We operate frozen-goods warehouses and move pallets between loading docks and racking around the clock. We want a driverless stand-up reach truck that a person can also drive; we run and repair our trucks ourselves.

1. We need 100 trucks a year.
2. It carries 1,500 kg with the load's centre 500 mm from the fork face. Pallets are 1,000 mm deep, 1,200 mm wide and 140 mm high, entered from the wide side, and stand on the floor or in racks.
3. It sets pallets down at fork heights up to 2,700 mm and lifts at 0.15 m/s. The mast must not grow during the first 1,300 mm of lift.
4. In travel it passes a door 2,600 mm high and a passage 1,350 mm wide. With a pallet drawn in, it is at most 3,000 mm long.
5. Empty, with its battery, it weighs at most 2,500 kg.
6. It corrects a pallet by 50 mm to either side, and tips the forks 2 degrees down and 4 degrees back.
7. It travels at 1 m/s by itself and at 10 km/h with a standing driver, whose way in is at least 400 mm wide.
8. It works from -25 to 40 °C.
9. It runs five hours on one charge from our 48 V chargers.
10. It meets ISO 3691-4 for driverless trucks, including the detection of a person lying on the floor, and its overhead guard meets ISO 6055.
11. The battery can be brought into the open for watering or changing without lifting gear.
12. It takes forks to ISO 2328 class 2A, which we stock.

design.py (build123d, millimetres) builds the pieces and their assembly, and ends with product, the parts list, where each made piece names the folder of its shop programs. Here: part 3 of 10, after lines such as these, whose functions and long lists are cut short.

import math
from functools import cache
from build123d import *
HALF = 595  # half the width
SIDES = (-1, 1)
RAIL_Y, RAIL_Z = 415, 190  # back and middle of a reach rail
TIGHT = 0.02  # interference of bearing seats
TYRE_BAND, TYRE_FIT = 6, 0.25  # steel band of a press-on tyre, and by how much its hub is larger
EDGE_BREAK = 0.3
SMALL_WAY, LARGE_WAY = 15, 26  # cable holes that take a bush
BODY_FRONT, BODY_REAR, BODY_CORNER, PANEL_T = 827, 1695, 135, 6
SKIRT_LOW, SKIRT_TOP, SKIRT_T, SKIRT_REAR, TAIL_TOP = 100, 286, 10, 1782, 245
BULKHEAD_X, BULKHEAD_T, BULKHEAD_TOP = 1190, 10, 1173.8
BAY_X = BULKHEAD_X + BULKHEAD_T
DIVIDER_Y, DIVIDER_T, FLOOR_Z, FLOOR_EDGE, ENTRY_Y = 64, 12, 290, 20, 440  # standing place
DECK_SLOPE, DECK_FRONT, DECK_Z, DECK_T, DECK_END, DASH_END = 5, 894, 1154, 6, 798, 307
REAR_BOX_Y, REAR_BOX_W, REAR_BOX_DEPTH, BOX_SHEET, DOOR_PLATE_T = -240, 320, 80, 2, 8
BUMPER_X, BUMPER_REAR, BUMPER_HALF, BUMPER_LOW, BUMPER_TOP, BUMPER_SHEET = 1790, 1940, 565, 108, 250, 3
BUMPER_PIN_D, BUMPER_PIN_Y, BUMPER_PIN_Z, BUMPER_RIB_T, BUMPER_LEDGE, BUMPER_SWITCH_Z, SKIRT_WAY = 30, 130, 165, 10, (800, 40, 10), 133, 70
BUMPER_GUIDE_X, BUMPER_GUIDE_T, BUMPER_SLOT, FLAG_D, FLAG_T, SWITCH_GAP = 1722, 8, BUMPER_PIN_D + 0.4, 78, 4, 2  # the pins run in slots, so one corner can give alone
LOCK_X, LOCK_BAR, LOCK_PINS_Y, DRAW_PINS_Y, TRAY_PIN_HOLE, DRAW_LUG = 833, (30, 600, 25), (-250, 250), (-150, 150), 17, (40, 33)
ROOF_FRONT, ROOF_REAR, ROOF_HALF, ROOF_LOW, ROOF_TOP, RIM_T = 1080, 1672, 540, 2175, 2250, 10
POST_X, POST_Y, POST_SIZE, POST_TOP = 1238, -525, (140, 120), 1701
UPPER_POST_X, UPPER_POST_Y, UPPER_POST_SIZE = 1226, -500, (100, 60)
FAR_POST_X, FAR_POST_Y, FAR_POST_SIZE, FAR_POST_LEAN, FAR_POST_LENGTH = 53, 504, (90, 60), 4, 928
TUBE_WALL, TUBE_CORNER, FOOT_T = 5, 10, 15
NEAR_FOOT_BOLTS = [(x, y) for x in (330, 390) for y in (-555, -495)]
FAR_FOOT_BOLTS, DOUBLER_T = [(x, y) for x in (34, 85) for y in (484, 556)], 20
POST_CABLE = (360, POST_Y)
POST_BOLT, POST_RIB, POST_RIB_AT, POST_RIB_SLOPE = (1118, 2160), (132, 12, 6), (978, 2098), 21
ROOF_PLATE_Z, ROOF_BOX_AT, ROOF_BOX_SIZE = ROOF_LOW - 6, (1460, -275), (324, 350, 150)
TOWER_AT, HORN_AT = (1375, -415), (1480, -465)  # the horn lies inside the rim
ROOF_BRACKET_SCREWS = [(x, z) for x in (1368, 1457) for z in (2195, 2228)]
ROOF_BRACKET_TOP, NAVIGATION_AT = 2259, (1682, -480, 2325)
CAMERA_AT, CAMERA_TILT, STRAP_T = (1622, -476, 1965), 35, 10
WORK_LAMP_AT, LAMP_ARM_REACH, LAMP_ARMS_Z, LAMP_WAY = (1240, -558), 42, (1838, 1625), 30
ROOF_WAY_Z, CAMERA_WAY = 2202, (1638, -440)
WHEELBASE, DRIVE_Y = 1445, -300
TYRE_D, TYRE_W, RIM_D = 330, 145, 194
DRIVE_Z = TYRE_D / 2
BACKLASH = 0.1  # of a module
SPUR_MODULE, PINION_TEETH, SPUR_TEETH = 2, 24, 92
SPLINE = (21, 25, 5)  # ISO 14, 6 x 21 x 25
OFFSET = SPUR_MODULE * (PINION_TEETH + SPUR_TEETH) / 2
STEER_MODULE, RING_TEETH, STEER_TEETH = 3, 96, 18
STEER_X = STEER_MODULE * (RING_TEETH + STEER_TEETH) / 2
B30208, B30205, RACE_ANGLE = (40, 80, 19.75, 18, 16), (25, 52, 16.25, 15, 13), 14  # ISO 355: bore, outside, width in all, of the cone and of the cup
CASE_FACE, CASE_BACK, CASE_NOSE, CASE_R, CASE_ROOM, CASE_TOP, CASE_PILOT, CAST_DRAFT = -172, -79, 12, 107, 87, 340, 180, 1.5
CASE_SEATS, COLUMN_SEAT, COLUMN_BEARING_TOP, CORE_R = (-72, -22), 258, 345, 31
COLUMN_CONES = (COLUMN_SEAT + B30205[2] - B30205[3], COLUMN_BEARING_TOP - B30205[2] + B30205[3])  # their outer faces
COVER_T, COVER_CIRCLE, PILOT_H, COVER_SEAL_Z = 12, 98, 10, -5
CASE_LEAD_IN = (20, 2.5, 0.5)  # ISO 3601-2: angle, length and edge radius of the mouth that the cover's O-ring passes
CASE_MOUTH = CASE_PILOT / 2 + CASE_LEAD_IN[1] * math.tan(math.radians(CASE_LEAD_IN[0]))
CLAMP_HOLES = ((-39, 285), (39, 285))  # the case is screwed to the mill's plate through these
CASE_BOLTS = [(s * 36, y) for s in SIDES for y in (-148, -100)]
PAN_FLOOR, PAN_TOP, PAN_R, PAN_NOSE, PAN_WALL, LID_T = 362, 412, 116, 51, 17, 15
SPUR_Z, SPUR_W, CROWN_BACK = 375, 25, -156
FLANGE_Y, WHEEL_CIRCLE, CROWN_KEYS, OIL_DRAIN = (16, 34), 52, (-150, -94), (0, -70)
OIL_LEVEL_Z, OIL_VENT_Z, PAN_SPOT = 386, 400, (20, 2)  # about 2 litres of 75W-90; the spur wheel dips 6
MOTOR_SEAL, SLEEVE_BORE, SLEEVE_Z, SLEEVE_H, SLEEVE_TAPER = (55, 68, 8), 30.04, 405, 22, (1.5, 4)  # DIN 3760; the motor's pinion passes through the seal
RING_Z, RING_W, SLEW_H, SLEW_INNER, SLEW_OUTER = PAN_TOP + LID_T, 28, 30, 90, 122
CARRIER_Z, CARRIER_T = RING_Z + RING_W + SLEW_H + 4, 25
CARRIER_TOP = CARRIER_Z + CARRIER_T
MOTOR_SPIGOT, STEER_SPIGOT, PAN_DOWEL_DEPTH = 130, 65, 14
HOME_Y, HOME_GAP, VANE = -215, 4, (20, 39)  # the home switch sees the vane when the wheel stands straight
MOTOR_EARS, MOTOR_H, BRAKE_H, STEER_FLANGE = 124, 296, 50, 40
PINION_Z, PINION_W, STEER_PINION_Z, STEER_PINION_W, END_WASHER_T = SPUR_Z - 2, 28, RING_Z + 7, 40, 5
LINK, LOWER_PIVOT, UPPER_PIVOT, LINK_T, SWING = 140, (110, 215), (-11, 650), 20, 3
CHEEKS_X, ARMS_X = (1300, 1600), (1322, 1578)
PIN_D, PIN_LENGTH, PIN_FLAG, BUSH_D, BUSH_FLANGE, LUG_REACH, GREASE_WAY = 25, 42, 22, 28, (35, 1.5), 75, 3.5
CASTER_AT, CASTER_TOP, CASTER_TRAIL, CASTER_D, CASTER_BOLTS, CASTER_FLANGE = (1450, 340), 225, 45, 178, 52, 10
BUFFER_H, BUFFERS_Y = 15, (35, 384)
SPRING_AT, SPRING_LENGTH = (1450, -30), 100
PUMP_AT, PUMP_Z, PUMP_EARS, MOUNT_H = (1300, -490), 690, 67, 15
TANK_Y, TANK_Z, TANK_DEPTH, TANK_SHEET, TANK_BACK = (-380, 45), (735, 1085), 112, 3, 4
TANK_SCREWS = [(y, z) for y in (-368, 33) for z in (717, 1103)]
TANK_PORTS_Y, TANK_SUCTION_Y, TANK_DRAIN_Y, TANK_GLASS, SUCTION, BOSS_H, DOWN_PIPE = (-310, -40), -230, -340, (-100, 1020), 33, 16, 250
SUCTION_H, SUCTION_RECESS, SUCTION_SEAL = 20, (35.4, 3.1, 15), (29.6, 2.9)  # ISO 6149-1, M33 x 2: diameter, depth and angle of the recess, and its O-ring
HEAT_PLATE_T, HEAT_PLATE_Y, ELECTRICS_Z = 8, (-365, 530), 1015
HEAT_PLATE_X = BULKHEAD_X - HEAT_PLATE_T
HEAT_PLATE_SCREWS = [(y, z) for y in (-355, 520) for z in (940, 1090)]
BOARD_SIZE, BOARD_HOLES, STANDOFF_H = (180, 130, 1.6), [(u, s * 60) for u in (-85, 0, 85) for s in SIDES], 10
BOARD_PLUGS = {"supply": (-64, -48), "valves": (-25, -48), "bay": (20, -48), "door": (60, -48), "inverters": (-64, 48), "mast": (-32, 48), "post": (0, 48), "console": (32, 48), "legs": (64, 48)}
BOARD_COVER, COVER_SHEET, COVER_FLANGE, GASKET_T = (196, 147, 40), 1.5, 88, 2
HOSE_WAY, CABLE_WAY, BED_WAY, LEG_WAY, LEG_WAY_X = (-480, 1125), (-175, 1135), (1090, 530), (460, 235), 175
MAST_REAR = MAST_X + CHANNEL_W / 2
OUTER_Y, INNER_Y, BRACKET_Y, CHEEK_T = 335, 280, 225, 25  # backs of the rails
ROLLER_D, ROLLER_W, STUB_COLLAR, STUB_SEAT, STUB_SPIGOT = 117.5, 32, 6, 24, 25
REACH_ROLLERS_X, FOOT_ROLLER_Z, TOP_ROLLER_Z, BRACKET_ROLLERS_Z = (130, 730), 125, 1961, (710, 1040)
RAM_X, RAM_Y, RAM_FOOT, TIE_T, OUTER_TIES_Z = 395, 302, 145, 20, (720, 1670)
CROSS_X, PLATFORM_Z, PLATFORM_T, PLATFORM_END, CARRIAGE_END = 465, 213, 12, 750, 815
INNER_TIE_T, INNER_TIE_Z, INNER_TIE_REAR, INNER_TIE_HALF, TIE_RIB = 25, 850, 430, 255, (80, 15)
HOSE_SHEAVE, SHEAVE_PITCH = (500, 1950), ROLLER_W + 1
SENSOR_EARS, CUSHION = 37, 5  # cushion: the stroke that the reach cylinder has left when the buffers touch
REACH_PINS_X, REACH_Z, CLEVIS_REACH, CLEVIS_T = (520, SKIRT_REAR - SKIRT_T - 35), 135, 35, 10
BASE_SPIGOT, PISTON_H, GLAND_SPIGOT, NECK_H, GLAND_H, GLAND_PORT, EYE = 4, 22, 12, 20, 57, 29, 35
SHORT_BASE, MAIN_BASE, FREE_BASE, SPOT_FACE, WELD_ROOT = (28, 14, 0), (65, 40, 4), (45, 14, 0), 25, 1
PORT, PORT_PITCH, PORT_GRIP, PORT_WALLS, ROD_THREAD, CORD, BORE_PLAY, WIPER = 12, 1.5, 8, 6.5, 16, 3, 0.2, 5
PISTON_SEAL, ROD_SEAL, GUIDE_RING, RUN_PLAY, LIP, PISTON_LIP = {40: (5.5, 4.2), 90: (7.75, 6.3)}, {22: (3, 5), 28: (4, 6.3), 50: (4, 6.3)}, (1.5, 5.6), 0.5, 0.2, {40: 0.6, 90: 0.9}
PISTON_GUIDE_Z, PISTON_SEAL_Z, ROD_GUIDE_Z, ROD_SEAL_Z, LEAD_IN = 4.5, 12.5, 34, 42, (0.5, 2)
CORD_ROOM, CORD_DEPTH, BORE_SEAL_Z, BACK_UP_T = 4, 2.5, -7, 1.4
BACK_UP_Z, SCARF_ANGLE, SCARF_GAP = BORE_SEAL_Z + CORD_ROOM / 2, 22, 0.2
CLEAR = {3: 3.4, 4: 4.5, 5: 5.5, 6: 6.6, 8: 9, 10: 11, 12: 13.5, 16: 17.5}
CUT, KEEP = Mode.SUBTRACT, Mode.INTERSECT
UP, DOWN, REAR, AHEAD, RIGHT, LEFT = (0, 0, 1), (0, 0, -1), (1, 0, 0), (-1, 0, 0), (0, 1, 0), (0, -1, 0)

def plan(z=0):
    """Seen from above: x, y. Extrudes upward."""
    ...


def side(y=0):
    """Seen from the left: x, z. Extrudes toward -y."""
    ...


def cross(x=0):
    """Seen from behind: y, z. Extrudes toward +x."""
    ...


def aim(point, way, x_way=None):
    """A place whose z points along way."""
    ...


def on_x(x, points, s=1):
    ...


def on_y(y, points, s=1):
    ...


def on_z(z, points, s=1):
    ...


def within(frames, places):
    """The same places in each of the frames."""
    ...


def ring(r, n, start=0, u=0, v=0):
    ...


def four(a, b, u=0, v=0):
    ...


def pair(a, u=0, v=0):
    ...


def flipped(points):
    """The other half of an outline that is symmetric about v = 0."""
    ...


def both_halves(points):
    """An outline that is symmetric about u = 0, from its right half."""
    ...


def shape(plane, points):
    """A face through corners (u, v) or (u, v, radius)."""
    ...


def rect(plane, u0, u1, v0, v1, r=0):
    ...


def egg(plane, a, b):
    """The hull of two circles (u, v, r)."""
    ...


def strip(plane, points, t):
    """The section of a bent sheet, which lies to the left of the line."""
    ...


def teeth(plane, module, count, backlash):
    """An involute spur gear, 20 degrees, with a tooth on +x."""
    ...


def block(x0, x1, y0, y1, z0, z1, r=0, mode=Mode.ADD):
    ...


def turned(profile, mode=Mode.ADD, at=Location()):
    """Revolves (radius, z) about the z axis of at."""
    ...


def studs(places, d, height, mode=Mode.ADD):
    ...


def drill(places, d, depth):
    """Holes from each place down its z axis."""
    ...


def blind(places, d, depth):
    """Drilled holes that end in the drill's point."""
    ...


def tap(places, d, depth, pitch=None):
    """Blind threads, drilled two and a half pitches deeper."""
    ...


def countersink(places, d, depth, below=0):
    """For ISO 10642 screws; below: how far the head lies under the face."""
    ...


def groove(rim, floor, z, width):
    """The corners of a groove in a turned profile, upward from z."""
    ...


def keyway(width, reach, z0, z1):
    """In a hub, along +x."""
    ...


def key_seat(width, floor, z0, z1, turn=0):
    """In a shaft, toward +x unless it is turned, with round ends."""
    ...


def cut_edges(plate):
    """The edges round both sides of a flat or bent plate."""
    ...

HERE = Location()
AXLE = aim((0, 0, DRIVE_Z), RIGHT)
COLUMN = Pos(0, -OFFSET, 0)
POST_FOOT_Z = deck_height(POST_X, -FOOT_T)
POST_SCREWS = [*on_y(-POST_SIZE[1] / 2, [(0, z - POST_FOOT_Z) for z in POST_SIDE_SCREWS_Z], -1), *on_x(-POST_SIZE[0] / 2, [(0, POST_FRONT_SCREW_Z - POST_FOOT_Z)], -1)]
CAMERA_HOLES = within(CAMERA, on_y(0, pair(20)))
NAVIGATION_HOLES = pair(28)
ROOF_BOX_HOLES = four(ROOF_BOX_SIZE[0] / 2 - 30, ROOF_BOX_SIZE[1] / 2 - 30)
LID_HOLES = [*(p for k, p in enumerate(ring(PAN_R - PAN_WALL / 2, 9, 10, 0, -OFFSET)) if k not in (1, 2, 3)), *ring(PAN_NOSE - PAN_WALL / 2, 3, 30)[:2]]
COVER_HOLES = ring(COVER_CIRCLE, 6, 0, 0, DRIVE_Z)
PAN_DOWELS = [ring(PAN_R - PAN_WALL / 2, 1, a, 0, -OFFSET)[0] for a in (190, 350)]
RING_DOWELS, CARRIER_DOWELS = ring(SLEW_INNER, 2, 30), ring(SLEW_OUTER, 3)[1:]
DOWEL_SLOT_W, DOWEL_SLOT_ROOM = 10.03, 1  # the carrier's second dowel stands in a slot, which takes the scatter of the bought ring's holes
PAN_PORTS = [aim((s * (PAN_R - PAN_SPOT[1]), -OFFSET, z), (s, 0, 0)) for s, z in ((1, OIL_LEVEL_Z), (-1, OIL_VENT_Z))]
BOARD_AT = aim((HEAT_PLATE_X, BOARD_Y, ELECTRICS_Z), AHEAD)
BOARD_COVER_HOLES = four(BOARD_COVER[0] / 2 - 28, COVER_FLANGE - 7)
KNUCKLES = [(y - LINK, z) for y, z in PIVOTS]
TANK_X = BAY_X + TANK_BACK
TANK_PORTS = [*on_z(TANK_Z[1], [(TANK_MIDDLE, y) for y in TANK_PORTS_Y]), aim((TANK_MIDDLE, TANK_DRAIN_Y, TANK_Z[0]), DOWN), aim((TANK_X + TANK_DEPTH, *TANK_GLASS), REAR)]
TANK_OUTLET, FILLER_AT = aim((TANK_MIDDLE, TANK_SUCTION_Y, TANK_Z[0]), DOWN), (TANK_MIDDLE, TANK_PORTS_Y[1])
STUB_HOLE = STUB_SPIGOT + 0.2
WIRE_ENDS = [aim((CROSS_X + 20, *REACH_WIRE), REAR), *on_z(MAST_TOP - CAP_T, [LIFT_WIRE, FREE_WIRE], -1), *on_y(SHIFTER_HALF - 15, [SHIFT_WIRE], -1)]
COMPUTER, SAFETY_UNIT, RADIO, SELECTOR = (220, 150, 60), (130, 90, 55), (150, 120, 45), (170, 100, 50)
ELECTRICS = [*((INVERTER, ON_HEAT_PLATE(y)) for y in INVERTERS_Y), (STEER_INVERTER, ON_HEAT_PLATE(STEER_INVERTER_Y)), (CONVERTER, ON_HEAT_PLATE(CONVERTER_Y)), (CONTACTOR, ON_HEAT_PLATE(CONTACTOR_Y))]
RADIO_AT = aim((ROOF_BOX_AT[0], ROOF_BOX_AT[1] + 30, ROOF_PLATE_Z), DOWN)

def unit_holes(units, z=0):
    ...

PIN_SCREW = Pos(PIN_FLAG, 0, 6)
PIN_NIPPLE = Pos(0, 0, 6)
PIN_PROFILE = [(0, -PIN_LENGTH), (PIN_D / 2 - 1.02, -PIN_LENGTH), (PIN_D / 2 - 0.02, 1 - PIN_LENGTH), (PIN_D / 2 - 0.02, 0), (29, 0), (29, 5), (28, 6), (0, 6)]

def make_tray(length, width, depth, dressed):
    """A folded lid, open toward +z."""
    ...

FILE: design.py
@cache
def make_bumper_guide():
    """Hangs under the tail plate; the flag rests against it."""
    with BuildPart() as p:
        extrude(shape(cross(BUMPER_GUIDE_X), both_halves([(35, BUMPER_PIN_Z - 22, 10), (35, TAIL_TOP - 20)])), BUMPER_GUIDE_T)
        extrude(egg(cross(BUMPER_GUIDE_X), *((k, BUMPER_PIN_Z, BUMPER_SLOT / 2) for k in (-6, 6))), BUMPER_GUIDE_T, mode=CUT)
    return p.part


@cache
def make_bumper_rib():
    """Against the shell; a pin is plug-welded into it from behind, and the spring sits on its front."""
    with BuildPart() as p:
        extrude(shape(cross(), both_halves([(30, BUMPER_PIN_Z - 30, 10), (30, BUMPER_TOP - BUMPER_SHEET)])), BUMPER_RIB_T)
        drill(on_x(BUMPER_RIB_T, [(0, BUMPER_PIN_Z)]), BUMPER_SLOT, BUMPER_RIB_T)
    return p.part


# ---------------------------------------------------------------- overhead guard
@cache
def make_box_tube(size, start, end):
    with BuildPart() as p:
        block(-size[0] / 2, size[0] / 2, -size[1] / 2, size[1] / 2, start, end, TUBE_CORNER)
        block(TUBE_WALL - size[0] / 2, size[0] / 2 - TUBE_WALL, TUBE_WALL - size[1] / 2, size[1] / 2 - TUBE_WALL, start, end, TUBE_CORNER - TUBE_WALL, CUT)
    return p.part


@cache
def make_lower_post():
    with BuildPart() as p:
        add(make_box_tube(POST_SIZE, -20, POST_TOP - POST_FOOT_Z))
        split(bisect_by=Plane(Rot(0, -DECK_SLOPE, 0)), keep=Keep.TOP)
        drill(on_x(POST_SIZE[0] / 2, [(0, LAMP_ARMS_Z[1] - LAMP_WAY - POST_FOOT_Z)]), SMALL_WAY, TUBE_WALL)
        drill(POST_SCREWS, 6, TUBE_WALL)
    return p.part


@cache
def make_post_cap():
    with BuildPart() as p:
        block(POST_X - POST_SIZE[0] / 2, POST_X + POST_SIZE[0] / 2, POST_Y - POST_SIZE[1] / 2, POST_Y + POST_SIZE[1] / 2, POST_TOP, POST_TOP + 6, TUBE_CORNER)
        drill(on_z(POST_TOP + 6, [(UPPER_POST_X, UPPER_POST_Y)]), 36, 6)
        drill(on_z(POST_TOP + 6, pair(SENSOR_EARS, *WORK_LAMP_AT)), 6, 6)
        drill(on_z(POST_TOP + 6, [WORK_LAMP_AT]), 11, 6)
    return p.part


@cache
def make_upper_post():
    with BuildPart() as p:
        add(make_box_tube(UPPER_POST_SIZE, 0, ROOF_TOP - 5 - POST_TOP - 6))
        drill(on_x(UPPER_POST_SIZE[0] / 2, [(0, LAMP_ARMS_Z[0] - LAMP_WAY - POST_TOP - 6)]), SMALL_WAY, TUBE_WALL)
        drill(on_x(UPPER_POST_SIZE[0] / 2, [(0, ROOF_WAY_Z - POST_TOP - 6)]), LARGE_WAY, TUBE_WALL)
    return p.part


@cache
def make_far_post():
    with BuildPart() as p:
        add(make_box_tube(FAR_POST_SIZE, -20, FAR_POST_LENGTH))
        split(bisect_by=Plane(Rot(0, -DECK_SLOPE - FAR_POST_LEAN, 0)), keep=Keep.TOP)
    return p.part


@cache
def make_near_foot():
    with BuildPart() as p:
        block(272, 421, PANEL_T - HALF, -461, 0, FOOT_T, 6)
        drill(on_z(FOOT_T, NEAR_FOOT_BOLTS), 12, FOOT_T)
        drill(on_z(FOOT_T, [POST_CABLE]), LARGE_WAY, FOOT_T)
    return p.part


@cache
def make_far_foot():
    with BuildPart() as p:
        block(5, 102, FAR_POST_Y - 36, FAR_POST_Y + 70, 0, FOOT_T, 6)
        drill(on_z(FOOT_T, FAR_FOOT_BOLTS), 12, FOOT_T)
    return p.part


@cache
def make_post_cheek():
    """The far post's cranked head has one on each side."""
    with BuildPart() as p:
        extrude(shape(side(3), [(940, 1690), (1018, 1690), (1188, 2104, 20), (1290, 2112, 10), (1290, ROOF_LOW), (ROOF_FRONT, ROOF_LOW), (ROOF_FRONT, 2230), (968, 2112)]), 6)
        drill(on_y(3, [POST_BOLT]), 8, 6)
    return p.part


@cache
def make_flat_bar(length, width, t):
    """Along x."""
    with BuildPart() as p:
        block(0, length, -width / 2, width / 2, 0, t)
    return p.part


@cache
def make_roof_rim(dressed=True):
    with BuildPart() as p:
        extrude(strip(plan(ROOF_LOW), [(ROOF_FRONT, -ROOF_HALF), (ROOF_REAR, -ROOF_HALF, 95), (ROOF_REAR, ROOF_HALF, 95), (ROOF_FRONT, ROOF_HALF)], RIM_T), ROOF_TOP - ROOF_LOW)
        if dressed:
            chamfer(cut_edges(p.part), EDGE_BREAK)
        drill(on_y(-ROOF_HALF, ROOF_BRACKET_SCREWS, -1), 8, RIM_T)
    return p.part


@cache
def make_roof_gusset():
    with BuildPart() as p:
        extrude(shape(side(RIM_T - ROOF_HALF), [(1176, 2085), (1280, 2098), (1570, 2155), (1570, ROOF_LOW), (1176, ROOF_LOW)]), RIM_T)
    return p.part


@cache
def make_roof_plate():
    with BuildPart() as p:
        block(1290, 1652, -490, -62, ROOF_PLATE_Z, ROOF_LOW, 10)
        drill(on_z(ROOF_LOW, [(ROOF_BOX_AT[0] + u, ROOF_BOX_AT[1] + v) for u, v in ROOF_BOX_HOLES]), 6, 6)
        drill(unit_holes([(RADIO, RADIO_AT)]), 5, 6)
        drill(on_z(ROOF_LOW, [TOWER_AT]), LARGE_WAY, 6)
        drill(on_z(ROOF_LOW, [CAMERA_WAY]), SMALL_WAY, 6)
        drill(on_z(ROOF_LOW, pair(SENSOR_EARS, *HORN_AT)), 6, 6)
    return p.part


@cache
def make_roof_box(dressed=True):
    with BuildPart() as p:
        add(make_tray(*ROOF_BOX_SIZE, dressed))
        drill(on_z(BOX_SHEET, ROOF_BOX_HOLES), CLEAR[6], BOX_SHEET)
        drill(on_z(BOX_SHEET, [(TOWER_AT[0] - ROOF_BOX_AT[0], TOWER_AT[1] - ROOF_BOX_AT[1])]), 22.5, BOX_SHEET)
    return p.part


@cache
def make_roof_bracket():
    """Carries the navigation scanner."""
    with BuildPart() as p:
        extrude(strip(cross(1350), [(-425, ROOF_BRACKET_TOP), (-ROOF_HALF - 4, ROOF_BRACKET_TOP, 8), (-ROOF_HALF - 4, ROOF_LOW + 2)], 4), 342)
        extrude(shape(side(8 - ROOF_HALF), [(1470, ROOF_LOW), (1700, ROOF_LOW), (1700, 2270), (1520, 2270), (1520, 2215)]), 20, mode=CUT)
        drill(on_y(-ROOF_HALF, ROOF_BRACKET_SCREWS), CLEAR[8], 4)
    return p.part


@cache
def make_scanner_stand():
    with BuildPart() as p:
        x, y, z = NAVIGATION_AT
        extrude(shape(cross(x), [(y - 42, ROOF_BRACKET_TOP), (y + 42, ROOF_BRACKET_TOP), (y + 42, z + 40, 8), (y - 42, z + 40, 8)]), 6)
        drill(on_x(x + 6, pair(NAVIGATION_HOLES[1][0], y, z)), CLEAR[6], 6)
    return p.part


@cache
def make_camera_strap():
    with BuildPart() as p:
        extrude(shape(side(CAMERA_AT[1] + STRAP_T), [(1627, ROOF_PLATE_Z), (1627, 2012), (1585, 1985, 12), (1610, 1945), (1651, 1930, 10), (1651, ROOF_PLATE_Z)]), STRAP_T)
        drill(within(CAMERA_HOLES, [Pos(0, 0, STRAP_T)]), CLEAR[5], STRAP_T)
    return p.part


@cache
def make_lamp_arm():
    with BuildPart() as p:
        extrude(shape(plan(), [(0, -20), (LAMP_ARM_REACH + 28, -20, 15), (LAMP_ARM_REACH + 28, 20, 15), (0, 20)]), 6)
        drill(on_z(6, [(LAMP_ARM_REACH, 0)]), 10, 6)
    return p.part


# ---------------------------------------------------------------- drive unit and suspension
@cache
def make_gear_case_casting(stock, cored):
    """Drum, hub and column in one; stock lies on the faces that are machined."""
    with BuildPart() as p:
        lean, face = math.tan(math.radians(CAST_DRAFT)), CASE_FACE - stock
        drum = lambda y: CASE_R - (y - CASE_FACE) * lean
        turned([(0, face), (drum(face), face), (drum(CASE_BACK), CASE_BACK, 5), (56, CASE_BACK, 4), (56 - (CASE_NOSE + stock - CASE_BACK) * lean, CASE_NOSE + stock), (0, CASE_NOSE + stock)], at=AXLE)
        column = lambda y, k: rect(side(y), k - 54, 54 - k, DRIVE_Z, CASE_TOP + (2 * stock - k if stock else 0))
        loft([column(y, (y - CASE_FACE) * lean) for y in (face, CASE_BACK)], ruled=True)
        if cored:
            turned([(0, face), (CASE_ROOM, face), (CASE_ROOM - 80 * lean, CASE_BACK - 13, 4), (CORE_R, CASE_BACK - 13), (CORE_R, CASE_NOSE + stock), (0, CASE_NOSE + stock)], CUT, AXLE)
            drill([COLUMN * Pos(0, 0, CASE_TOP - 12)], 36, 95)
    return p.part


@cache
def make_gear_case():
    """Both stages and all four bearings run in one oil bath, up to the pan's level plug. Pan and lid lie on flange sealant."""
    with BuildPart() as p:
        add(make_gear_case_casting(0, True))
        seat, floor, (_, lead, edge) = (B30208[1] - TIGHT) / 2, CASE_FACE + PILOT_H + 1, CASE_LEAD_IN
        mouth = [(0, CASE_FACE - 1), (CASE_MOUTH + 1, CASE_FACE - 1), (CASE_MOUTH + 1, CASE_FACE), (CASE_MOUTH, CASE_FACE, edge), (CASE_PILOT / 2, CASE_FACE + lead, edge)]
        turned([*mouth, (CASE_PILOT / 2, floor), (seat, floor), (seat, CASE_SEATS[0]), (35, CASE_SEATS[0]), (35, CASE_SEATS[1]), (seat, CASE_SEATS[1]), (seat, CASE_NOSE), (0, CASE_NOSE)], CUT, AXLE)
        drill([COLUMN * Pos(0, 0, CASE_TOP)], B30205[1] - TIGHT, CASE_TOP - COLUMN_SEAT)
        drill([COLUMN * Pos(0, 0, CASE_TOP)], 44, 100)
        tap(on_y(CASE_FACE, COVER_HOLES, -1), 8, 16)
        drill(on_y(CASE_BACK, CLAMP_HOLES), 9, CASE_BACK - CASE_FACE)
        tap(on_z(CASE_TOP, CASE_BOLTS), 10, 22)
    return p.part


@cache
def make_case_cover():
    """z = 0 lies on the case; its pilot carries an O-ring. Its plug drains the oil."""
    with BuildPart() as p:
        r, pilot = CASE_R, CASE_PILOT / 2 - 0.03
        turned([(0, 0), (80, 0), (80, -PILOT_H), (pilot - 1, -PILOT_H), (pilot, 1 - PILOT_H), *groove(pilot, pilot - 2.45, COVER_SEAL_Z - CORD_ROOM / 2, CORD_ROOM), (pilot, 0),
                (r, 0), (r, COVER_T - 1), (r - 1, COVER_T), (0, COVER_T)])
        drill(on_z(COVER_T, ring(COVER_CIRCLE, 6)), CLEAR[8], COVER_T)
        drill(on_z(COVER_T, [OIL_DRAIN]), PORT, COVER_T)
    return p.part


@cache
def make_gear_pan_casting(stock):
    """Houses the spur stage."""
    with BuildPart() as p:
        lean, top = math.tan(math.radians(CAST_DRAFT)), PAN_TOP + stock
        outline = lambda z, wall, way: egg(plan(z), (0, -OFFSET, PAN_R - wall - way * (PAN_TOP - z) * lean), (0, 0, PAN_NOSE - wall - way * (PAN_TOP - z) * lean))
        loft([outline(z, 0, -1) for z in (CASE_TOP - stock, top)], ruled=True)
        loft([outline(z, PAN_WALL, 1) for z in (PAN_FLOOR, top)], ruled=True, mode=CUT)
        fillet(p.edges().filter_by_position(Axis.Z, PAN_FLOOR - 0.1, PAN_FLOOR + 0.1), 4)
    return p.part


@cache
def make_gear_pan():
    """The plug that faces the door fills it and gives the level; the breather stands opposite."""
    with BuildPart() as p:
        add(make_gear_pan_casting(0))
        drill([COLUMN * Pos(0, 0, COLUMN_BEARING_TOP)], B30205[1], COLUMN_BEARING_TOP - CASE_TOP)
        drill([COLUMN * Pos(0, 0, PAN_FLOOR)], 44, PAN_FLOOR - CASE_TOP)
        drill(on_z(PAN_FLOOR, CASE_BOLTS), CLEAR[10], PAN_FLOOR - CASE_TOP)
        blind(on_z(CASE_TOP, CASE_BOLTS, -1), 15, 5)
        tap(on_z(PAN_TOP, LID_HOLES), 8, 18)
        blind(on_z(PAN_TOP, PAN_DOWELS), 6, PAN_DOWEL_DEPTH)
        studs(PAN_PORTS, PAN_SPOT[0], 2 * PAN_SPOT[1], CUT)
        drill(PAN_PORTS, PORT, PAN_WALL + 1)
    return p.part


@cache
def make_gear_lid(seat=True):
    """The motor's lip seal sits in its underside."""
    with BuildPart() as p:
        extrude(egg(plan(PAN_TOP), (0, -OFFSET, PAN_R + 4), (0, 0, 112)), LID_T)
        drill([Pos(0, 0, RING_Z)], MOTOR_SEAL[0] + 3, LID_T)
        if seat:
            studs([Pos(0, 0, PAN_TOP)], *MOTOR_SEAL[1:], CUT)
        drill(on_z(RING_Z, ring(SLEW_INNER, 6)), 10, LID_T)
        countersink(on_z(RING_Z, LID_HOLES), 8, LID_T)
        drill(on_z(RING_Z, PAN_DOWELS), 6, LID_T)
        drill(on_z(RING_Z, RING_DOWELS), 8, LID_T)
    return p.part


@cache
def make_seal_sleeve():
    """Bonded on the motor's shaft with retaining compound, which also seals its bore; the lip rides up its taper onto the ground face."""
    with BuildPart() as p:
        bore, r = SLEEVE_BORE / 2, MOTOR_SEAL[0] / 2
        turned([(bore, 0), (r - SLEEVE_TAPER[0], 0), (r, SLEEVE_TAPER[1]), (r, SLEEVE_H), (bore + 1, SLEEVE_H), (bore, SLEEVE_H - 1)])
    return p.part


@cache
def make_wheel_shaft():
    """Along z, which is the unit's y; the thread is M30 x 1.5."""
    with BuildPart() as p:
        a, b = FLANGE_Y
        shoulder, seat = CASE_SEATS[1] + B30208[2], (B30208[0] + TIGHT) / 2
        turned([(0, CROWN_BACK - 11), (13.5, CROWN_BACK - 11), (15, CROWN_BACK - 9.5), (15, CROWN_BACK - 1), (13.7, CROWN_BACK - 1), (13.7, CROWN_BACK + 3), (19, CROWN_BACK + 3), (seat, CROWN_BACK + 4), (seat, shoulder),
                (24, shoulder), (25, shoulder + 2), (25, a), (69, a), (70, a + 1), (70, b), (34.95, b), (34.95, b + 11), (34, b + 12), (0, b + 12)])
        key_seat(12, 15, *CROWN_KEYS)
        key_seat(12, 15, *CROWN_KEYS, turn=180)
        drill(on_z(b, ring(WHEEL_CIRCLE, 6)), 12, b - a)
    return p.part


@cache
def make_wheel_rim():
    with BuildPart() as p:
        r, half, web = (RIM_D + TYRE_FIT) / 2, TYRE_W / 2, FLANGE_Y[1]
        turned([(85, -half), (r - 2, -half), (r, 2 - half), (r, half - 2), (r - 2, half), (82, half), (82, web + 16), (35, web + 16), (35, web + 1), (36, web), (85, web)])
        drill(on_z(web + 16, ring(WHEEL_CIRCLE, 6)), CLEAR[12], 16)
    return p.part


@cache
def make_spur_wheel():
    """Its hub clamps the column's cones."""
    with BuildPart() as p:
        hub, top = COLUMN_CONES[1], SPUR_Z + SPUR_W
        extrude(teeth(plan(SPUR_Z), SPUR_MODULE, SPUR_TEETH, BACKLASH * SPUR_MODULE), SPUR_W)
        studs([Pos(0, 0, hub)], 33, SPUR_Z - hub)
        drill([Pos(0, 0, top)], SPLINE[0], top - hub)
        extrude([Rot(0, 0, a) * rect(plan(hub), 9, SPLINE[1] / 2, -SPLINE[2] / 2, SPLINE[2] / 2) for a in range(0, 360, 60)], top - hub, mode=CUT)
    return p.part


@cache
def make_pinion(module, count, width, bore):
    with BuildPart() as p:
        extrude(teeth(plan(), module, count, BACKLASH * module), width)
        drill([Pos(0, 0, width)], bore, width)
        keyway(6, bore / 2 + 2.8, 0, width)
    return p.part


@cache
def make_end_washer():
    """Holds a pinion against its shaft's shoulder."""
    with BuildPart() as p:
        studs([HERE], 28, END_WASHER_T)
        countersink([Pos(0, 0, END_WASHER_T)], 6, END_WASHER_T)
    return p.part


@cache
def make_ring_gear():
    with BuildPart() as p:
        extrude(teeth(plan(), STEER_MODULE, RING_TEETH, BACKLASH * STEER_MODULE), RING_W)
        drill([Pos(0, 0, RING_W)], 150, RING_W)
        drill(on_z(RING_W, ring(SLEW_INNER, 6)), CLEAR[10], RING_W)
        drill(on_z(RING_W, RING_DOWELS), 8, RING_W)
    return p.part


@cache
def make_carrier_plate():
    with BuildPart() as p:
        left, right = CHEEKS_X[0] + LINK_T / 2 - WHEELBASE, CHEEKS_X[1] - LINK_T / 2 - WHEELBASE
        extrude(shape(plan(CARRIER_Z), [(-150, -150, 90), (-30, -150, 10), (-25, HOME_Y - 25, 15), (25, HOME_Y - 25, 15), (30, -150, 10), (150, -150, 60), (165, -65), (228, -65, 15), (228, 65, 15), (right, 105), (right, 305), (left, 305), (left, 110), (-150, 95)]), CARRIER_T)
        drill([Pos(0, 0, CARRIER_TOP)], MOTOR_SPIGOT, CARRIER_T)
        drill([Pos(STEER_X, 0, CARRIER_TOP)], STEER_SPIGOT, CARRIER_T)
        drill(on_z(CARRIER_TOP, CARRIER_DOWELS[:1]), 10, CARRIER_T)
        x, y = CARRIER_DOWELS[1]
        extrude(egg(plan(CARRIER_Z), *((x, y + s * DOWEL_SLOT_ROOM, DOWEL_SLOT_W / 2) for s in SIDES)), CARRIER_T, mode=CUT)
        drill([Pos(0, HOME_Y, CARRIER_TOP)], 18, CARRIER_T)
        drill(on_z(CARRIER_TOP, ring(SLEW_OUTER, 6, 30)), CLEAR[10], CARRIER_T)
        drill(on_z(CARRIER_TOP, ring(MOTOR_EARS, 3, 60)), 12, CARRIER_T)
        drill(on_z(CARRIER_TOP, four(STEER_FLANGE, STEER_FLANGE, STEER_X)), 8, CARRIER_T)
    return p.part


@cache
def make_carrier_cheek():
    with BuildPart() as p:
        (y0, z0), (y1, z1) = KNUCKLES
        extrude(shape(cross(-LINK_T / 2), [(y0 - 35, z0 - 35, 35), (y0 + 35, z0 - 35, 35), (y0 + 35, 520), (y1 + 35, 600), (y1 + 35, z1 + 35, 35), (y1 - 35, z1 + 35, 35), (y1 - 35, 465), (y0 - 35, 390)]), LINK_T)
        drill(on_x(LINK_T / 2, KNUCKLES), BUSH_D, LINK_T)
    return p.part


@cache
def make_pivot_lug(foot):
    """Its foot lies toward +x."""
    with BuildPart() as p:
        extrude(shape(plan(-LINK_T / 2), [(LUG_REACH, -foot / 2), (LUG_REACH, foot / 2), (-35, 35 - (foot - 70) / 11, 30), (-35, (foot - 70) / 11 - 35, 30)]), LINK_T)
        drill([Pos(0, 0, LINK_T / 2)], BUSH_D, LINK_T)
    return p.part


@cache
def make_upper_arm():
    with BuildPart() as p:
        extrude(egg(cross(-LINK_T / 2), (*KNUCKLES[1], 34), (*UPPER_PIVOT, 34)), LINK_T)
        drill(on_x(LINK_T / 2, [KNUCKLES[1], UPPER_PIVOT]), PIN_D, LINK_T)
        drill(on_x(LINK_T / 2, [(y, z + PIN_FLAG) for y, z in (KNUCKLES[1], UPPER_PIVOT)]), 6, LINK_T)
    return p.part

@cache
def make_lower_arm():
    """One end carries the drive unit, the other the caster; its top meets the buffers."""
    with BuildPart() as p:
        (y, z), stop = KNUCKLES[0], FLOOR_Z - BUFFER_H
        horn, tail = (stop - abs(b - LOWER_PIVOT[0] + s * 12.5) * math.tan(math.radians(SWING)) - 0.1 for b, s in zip(BUFFERS_Y, SIDES))
        extrude(shape(cross(-LINK_T / 2), [(y - 34, z - 34, 30), (145, z - 34, 20), (200, CASTER_TOP - 5), (425, CASTER_TOP - 5), (425, tail), (85, tail), (65, horn), (5, horn), (y - 34, z + 34, 20)]), LINK_T)
        drill(on_x(LINK_T / 2, [KNUCKLES[0], LOWER_PIVOT]), PIN_D, LINK_T)
        drill(on_x(LINK_T / 2, [(y, z + PIN_FLAG) for y, z in (KNUCKLES[0], LOWER_PIVOT)]), 6, LINK_T)
    return p.part


@cache
def make_link_web():
    with BuildPart() as p:
        block(ARMS_X[0] + LINK_T / 2, ARMS_X[1] - LINK_T / 2, -32, 32, -10, 10)
    return p.part


@cache
def make_caster_plate():
    with BuildPart() as p:
        block(ARMS_X[0] + LINK_T / 2, ARMS_X[1] - LINK_T / 2, CASTER_AT[1] - 80, CASTER_AT[1] + 80, CASTER_TOP, CASTER_TOP + 20)
        drill(on_z(CASTER_TOP + 20, four(CASTER_BOLTS, CASTER_BOLTS, *CASTER_AT)), 12, 20)
    return p.part


@cache
def make_pin(greased=False):
    """A screw through its flange keeps it in, and from turning. In a bush it is drilled from a nipple to the bush's middle."""
    with BuildPart() as p:
        turned(PIN_PROFILE)
        drill([PIN_SCREW], CLEAR[6], 6)
        if greased:
            z = LINK_T / 2 - PIN_LENGTH
            tap([PIN_NIPPLE], 6, 7)
            blind([PIN_NIPPLE], GREASE_WAY, 8 - z)
            drill([aim((0, PIN_D / 2, z), RIGHT)], GREASE_WAY, PIN_D)
    return p.part


@cache
def make_spring_seat():
    with BuildPart() as p:
        x, y = SPRING_AT
        extrude(shape(plan(CARRIER_TOP + SPRING_LENGTH), [(x - 36, y - 36, 30), (x + 36, y - 36, 30), (x + 50, DIVIDER_Y), (x - 50, DIVIDER_Y)]), 15)
    return p.part


@cache
def make_spring_boss():
    with BuildPart() as p:
        turned([(0, 0), (18, 0), (18, 12), (15, 15), (0, 15)])
    return p.part


# ---------------------------------------------------------------- hydraulic supply and electrics
@cache
def make_pump_bracket():
    with BuildPart() as p:
        extrude(shape(plan(PUMP_Z - 10), [(BAY_X, PANEL_T - HALF), (1392, PANEL_T - HALF), (1392, -425), (1370, -400), (BAY_X, -400)]), 10)
        drill(on_z(PUMP_Z, [PUMP_AT]), 136, 10)
        drill(on_z(PUMP_Z, four(PUMP_EARS, PUMP_EARS, *PUMP_AT)), 8, 10)
    return p.part


@cache
def make_tank_back():
    with BuildPart() as p:
        extrude(rect(cross(BAY_X), TANK_Y[0] - 8, TANK_Y[1] + 8, TANK_Z[0] - 30, TANK_Z[1] + 30, 6), TANK_BACK)
        drill(on_x(TANK_X, TANK_SCREWS), CLEAR[8], TANK_BACK)
        extrude(rect(cross(BAY_X), CABLE_WAY[0] - 90, CABLE_WAY[0] + 90, TANK_Z[1] + 14, TANK_Z[1] + 50, 5), TANK_BACK, mode=CUT)
    return p.part


@cache
def make_tank_wrap():
    with BuildPart() as p:
        x = TANK_X + TANK_DEPTH
        extrude(strip(side(TANK_Y[1] - TANK_SHEET), [(TANK_X, TANK_Z[0]), (x, TANK_Z[0], 8), (x, TANK_Z[1], 8), (TANK_X, TANK_Z[1])], TANK_SHEET), TANK_Y[1] - TANK_Y[0] - 2 * TANK_SHEET)
        drill(TANK_PORTS, 24, TANK_SHEET)
        drill([TANK_OUTLET], SUCTION + 2, TANK_SHEET)
    return p.part


@cache
def make_tank_end():
    with BuildPart() as p:
        x = TANK_X + TANK_DEPTH
        extrude(shape(side(TANK_SHEET / 2), [(TANK_X, TANK_Z[0]), (x, TANK_Z[0], 8), (x, TANK_Z[1], 8), (TANK_X, TANK_Z[1])]), TANK_SHEET)
    return p.part


@cache
def make_tank_boss():
    """Threaded inside, M22 x 1.5; sealing rings lie on its face."""
    with BuildPart() as p:
        turned([(11, 0), (20, 0), (20, BOSS_H - 1), (19, BOSS_H), (11, BOSS_H)])
    return p.part


def suction_profile(bore):
    mouth, depth, angle = SUCTION_RECESS
    outside, floor = SUCTION / 2 + 9, mouth / 2 - depth * math.tan(math.radians(angle))
    return [(bore / 2, 0), (outside, 0), (outside, SUCTION_H - 1), (outside - 1, SUCTION_H), (mouth / 2, SUCTION_H), (floor, SUCTION_H - depth), (bore / 2, SUCTION_H - depth - floor + bore / 2)]


@cache
def make_suction_boss():
    """Port ISO 6149-1, M33 x 2; the elbow's O-ring seals in its conical recess."""
    with BuildPart() as p:
        turned(suction_profile(SUCTION))
    return p.part


@cache
def make_heat_plate():
    """Carries the inverters and passes their heat to the bulkhead."""
    with BuildPart() as p:
        extrude(rect(cross(HEAT_PLATE_X), *HEAT_PLATE_Y, ELECTRICS_Z - 88, ELECTRICS_Z + 88, 6), HEAT_PLATE_T)
        drill(on_x(BULKHEAD_X, HEAT_PLATE_SCREWS), CLEAR[8], HEAT_PLATE_T)
        drill(unit_holes(ELECTRICS), 5, HEAT_PLATE_T)
        drill(within(BOARD_AT, on_z(0, BOARD_HOLES)), 3, HEAT_PLATE_T)
        drill(within(BOARD_AT, on_z(0, BOARD_COVER_HOLES)), 4, HEAT_PLATE_T)
    return p.part


@cache
def make_controller_board():
    """Drives the valve coils, brake, contactor and lamps; CAN to the inverters and the computer."""
    with BuildPart() as p:
        block(-BOARD_SIZE[0] / 2, BOARD_SIZE[0] / 2, -BOARD_SIZE[1] / 2, BOARD_SIZE[1] / 2, 0, BOARD_SIZE[2])
        drill(on_z(BOARD_SIZE[2], BOARD_HOLES), 3.2, BOARD_SIZE[2])
    return p.part


@cache
def make_board_cover():
    """With its ends and gasket it keeps drip and frost off the board; z = 0 lies on the gasket."""
    with BuildPart() as p:
        length, width, height = BOARD_COVER
        t = COVER_SHEET
        extrude(strip(cross(-length / 2), both_halves([(-COVER_FLANGE, 0), (t - width / 2, 0, 2 * t), (t - width / 2, height - t, t)]), t), length)
        drill(on_z(t, BOARD_COVER_HOLES), CLEAR[4], t)
        drill(on_z(height, BOARD_PLUGS.values()), SMALL_WAY, t)
    return p.part


@cache
def make_board_cover_end():
    with BuildPart() as p:
        t, half, top = COVER_SHEET, BOARD_COVER[1] / 2 - COVER_SHEET, BOARD_COVER[2] - COVER_SHEET
        extrude(shape(cross(-t / 2), both_halves([(half, 0), (half, top, t)])), t)
    return p.part


@cache
def make_board_gasket():
    with BuildPart() as p:
        a, b = BOARD_COVER[0] / 2, BOARD_COVER[1] / 2
        block(-a - 2, a + 2, -COVER_FLANGE, COVER_FLANGE, 0, GASKET_T, 3)
        block(5 - a, a - 5, 5 - b, b - 5, 0, GASKET_T, 3, CUT)
        drill(on_z(GASKET_T, BOARD_COVER_HOLES), CLEAR[4], GASKET_T)
    return p.part


# ---------------------------------------------------------------- cylinders
def oil_way(size, spot_depth):
    """How far off the axis a base's oil way lies, and the depth of the port's thread that leads to it."""
    way = (size[0] - size[5] + PORT_WALLS) / 2 - 2.5 - spot_depth
    return way, max(PORT_GRIP + (2.5 if spot_depth else 0.5), size[2] / 2 - spot_depth - way - 2.5 * PORT_PITCH)


@cache
def make_cylinder_base(size, base):
    """Its bevel and the barrel's square end make the weld's groove. On the lift cylinders the bead is ground flush, to pass the mast's ties."""
    with BuildPart() as p:
        (height, port, spot_depth), bore, tube = base, size[0] / 2 - BORE_PLAY / 2, size[2] / 2
        bevel, seat = (size[2] - size[0]) / 2 - WELD_ROOT, tube - spot_depth
        turned([(0, 0), (tube - 1, 0), (tube, 1), (tube, height - bevel), (tube - bevel, height), (bore, height), (bore, height + BASE_SPIGOT - 1), (bore - 1, height + BASE_SPIGOT), (0, height + BASE_SPIGOT)])
        tap([aim((0, 0, 0), DOWN)], ROD_THREAD, 20)
        if spot_depth:
            drill([aim((tube, 0, port), REAR)], SPOT_FACE, spot_depth)
        way, grip = oil_way(size, spot_depth)
        tap([aim((seat, 0, port), REAR)], size[5], grip, PORT_PITCH)
        blind([Pos(way, 0, height + BASE_SPIGOT)], size[5] - PORT_WALLS, height + BASE_SPIGOT - port)
    return p.part


@cache
def make_barrel(size, length):
    """Honed tube, with a lead-in for the seals at its mouth."""
    with BuildPart() as p:
        turned([(size[0] / 2, 0), (size[2] / 2, 0), (size[2] / 2, length), (size[0] / 2 + LEAD_IN[0], length), (size[0] / 2, length - LEAD_IN[1])])
    return p.part


@cache
def make_cylinder_neck(size):
    """Welded over the barrel's end, which lies at z = 0; the gland screws into it."""
    with BuildPart() as p:
        tube, outside, thread = size[2] / 2 + 0.1, size[3] / 2, size[4] / 2
        turned([(tube, -NECK_H), (outside - 1, -NECK_H), (outside, 1 - NECK_H), (outside, NECK_H), (thread, NECK_H), (thread, 0), (tube, 0)])
    return p.part


@cache
def make_gland(size):
    """Holds the rod's guide ring, seal and wiper; oil reaches the rod side through the gap round the rod. A pin spanner turns it."""
    with BuildPart() as p:
        bore, rod, outside, thread = size[0] / 2 - BORE_PLAY / 2, size[1] / 2, size[3] / 2, size[4] / 2
        land, (depth, width) = rod + RUN_PLAY / 2, ROD_SEAL[size[1]]
        inside = [(rod + 2.5, -GLAND_SPIGOT), (rod + 1.5, 1 - GLAND_SPIGOT), (rod + 1.5, GLAND_PORT + 3), (land, GLAND_PORT + 3), *groove(land, rod + GUIDE_RING[0], ROD_GUIDE_Z, GUIDE_RING[1]),
                  *groove(land, rod + depth, ROD_SEAL_Z, width), (land, GLAND_H - WIPER), (rod + WIPER, GLAND_H - WIPER), (rod + WIPER, GLAND_H)]
        turned([(bore - 0.8, -GLAND_SPIGOT), (bore, 0.8 - GLAND_SPIGOT), *groove(bore, size[0] / 2 - CORD_DEPTH, BACK_UP_Z - CORD_ROOM, CORD_ROOM + BACK_UP_T), (bore, 2), (thread - 1.5, 2), (thread, 3.5),
                (thread, NECK_H - 4), (thread - 1.3, NECK_H - 4), (thread - 1.3, NECK_H), (outside, NECK_H), (outside, GLAND_H - 2), (outside - 2, GLAND_H), *inside[::-1]])
        tap([aim((outside, 0, GLAND_PORT), REAR)], PORT, PORT_GRIP + 0.5, PORT_PITCH)
        drill([aim((outside, 0, GLAND_PORT), REAR)], PORT - PORT_WALLS, outside - rod)
        blind(on_z(GLAND_H, ring((rod + WIPER + outside - 2) / 2, 2, 90)), 5.5, 5)
    return p.part


@cache
def make_piston(size):
    """A pin spanner screws its stud into the rod, with thread lock; its boss lets the oil under it when it stands on the base."""
    with BuildPart() as p:
        bore, stud, (depth, width) = size[0] / 2, ROD_THREAD / 2, PISTON_SEAL[size[0]]
        land = bore - RUN_PLAY / 2
        turned([(0, 0), (size[0] / 5, 0), (size[0] / 5 + 1.5, 1.5), (land - 1, 1.5), (land, 2.5), *groove(land, bore - GUIDE_RING[0], PISTON_GUIDE_Z, GUIDE_RING[1]), *groove(land, bore - depth, PISTON_SEAL_Z, width),
                (land, PISTON_H - 1), (land - 1, PISTON_H), (stud - 1.6, PISTON_H), (stud - 1.6, PISTON_H + 4), (stud, PISTON_H + 4), (stud, PISTON_H + 20), (stud - 2, PISTON_H + 22), (0, PISTON_H + 22)])
        blind(on_z(1.5, ring(0.32 * size[0], 2, 90), -1), 5.5, 5)
    return p.part


@cache
def make_rod(size, length):
    """Hard-chromed bar, tapped at both ends, with a lead-in for the gland's seals."""
    with BuildPart() as p:
        r = size[1] / 2
        turned([(0, 0), (r, 0), (r, length - LEAD_IN[1]), (r - LEAD_IN[0], length), (0, length)])
        tap([aim((0, 0, 0), DOWN), Pos(0, 0, length)], ROD_THREAD, 24)
    return p.part


@cache
def make_clevis_lug():
    """Its foot lies toward +x."""
    with BuildPart() as p:
        extrude(shape(plan(-CLEVIS_T / 2), [(CLEVIS_REACH, -30), (CLEVIS_REACH, 30), (-28, 26, 25), (-28, -26, 25)]), CLEVIS_T)
        drill([Pos(0, 0, CLEVIS_T / 2)], PIN_D, CLEVIS_T)
        drill([Pos(PIN_FLAG, 0, CLEVIS_T / 2)], 6, CLEVIS_T)
    return p.part


# ---------------------------------------------------------------- reach carriage and mast
@cache
def make_carriage_cheek():
    """The outer mast's rail is welded to it along both flanges."""
    with BuildPart() as p:
        extrude(shape(side(CHEEK_T / 2), [(80, 120, 15), (CARRIAGE_END, 120), (CARRIAGE_END, 235, 10), (490, 235), (CROSS_X - 8, 260), (CROSS_X - 8, 400, 15), (200, 400, 15), (200, 255), (80, 255, 15)]), CHEEK_T)
        drill(on_y(CHEEK_T / 2, [(x, RAIL_Z) for x in REACH_ROLLERS_X]), STUB_HOLE, CHEEK_T)
    return p.part


@cache
def make_carriage_web():
    """A socket spanner reaches the rams' burst valves through it."""
    with BuildPart() as p:
        extrude(shape(cross(CROSS_X), both_halves([(60, 100), (90, 120), (OUTER_Y, 120), (OUTER_Y, PLATFORM_Z)])), 20)
        tap(WIRE_ENDS[:1], 6, 13)
        drill(on_x(CROSS_X + 20, pair(RAM_Y, 0, RAM_FOOT + MAIN_BASE[1])), 26, 20)
    return p.part


@cache
def make_carriage_foot():
    """The rams stand on it."""
    with BuildPart() as p:
        half = [(435, -INNER_TIE_HALF - 4, 4), (MAST_REAR + 2, -INNER_TIE_HALF - 4), (MAST_REAR + 2, -OUTER_Y), (CROSS_X, -OUTER_Y)]
        extrude(shape(plan(RAM_FOOT - TIE_T), half + flipped(half)), TIE_T)
        drill(on_z(RAM_FOOT, [(RAM_X, s * RAM_Y) for s in SIDES]), CLEAR[16], TIE_T)
    return p.part


@cache
def make_platform():
    with BuildPart() as p:
        block(CROSS_X, PLATFORM_END, -OUTER_Y, OUTER_Y, PLATFORM_Z, PLATFORM_Z + PLATFORM_T)
        drill(on_z(PLATFORM_Z + PLATFORM_T, [(REACH_PINS_X[0], 0)]), 50, PLATFORM_T)
    return p.part


@cache
def make_draw_lug():
    """On the platform; with the mast drawn in, it stands under an inner hole of the battery tray."""
    with BuildPart() as p:
        a, height = DRAW_LUG[0] / 2, DRAW_LUG[1]
        block(-a, a, -a, a, 0, height)
        drill([Pos(0, 0, height)], TRAY_PIN_HOLE + 3, height)
    return p.part


def journal(rollers, z=0):
    """The corners of a collar, a seat and a circlip's groove, upward from z."""
    end, seat = z + STUB_COLLAR + STUB_SEAT + (rollers - 1) * SHEAVE_PITCH, 20 + TIGHT
    return [(28, z), (28, z + STUB_COLLAR), (seat, z + STUB_COLLAR), *groove(seat, 18.75, end, 1.85), (seat, end + 5), (19, end + 6), (0, end + 6)]


@cache
def make_roller_stub():
    """z = 0 is the face that it is welded to."""
    with BuildPart() as p:
        turned([(0, -14), (STUB_SPIGOT / 2 - 1, -14), (STUB_SPIGOT / 2, -13), (STUB_SPIGOT / 2, 0), *journal(1)])
    return p.part
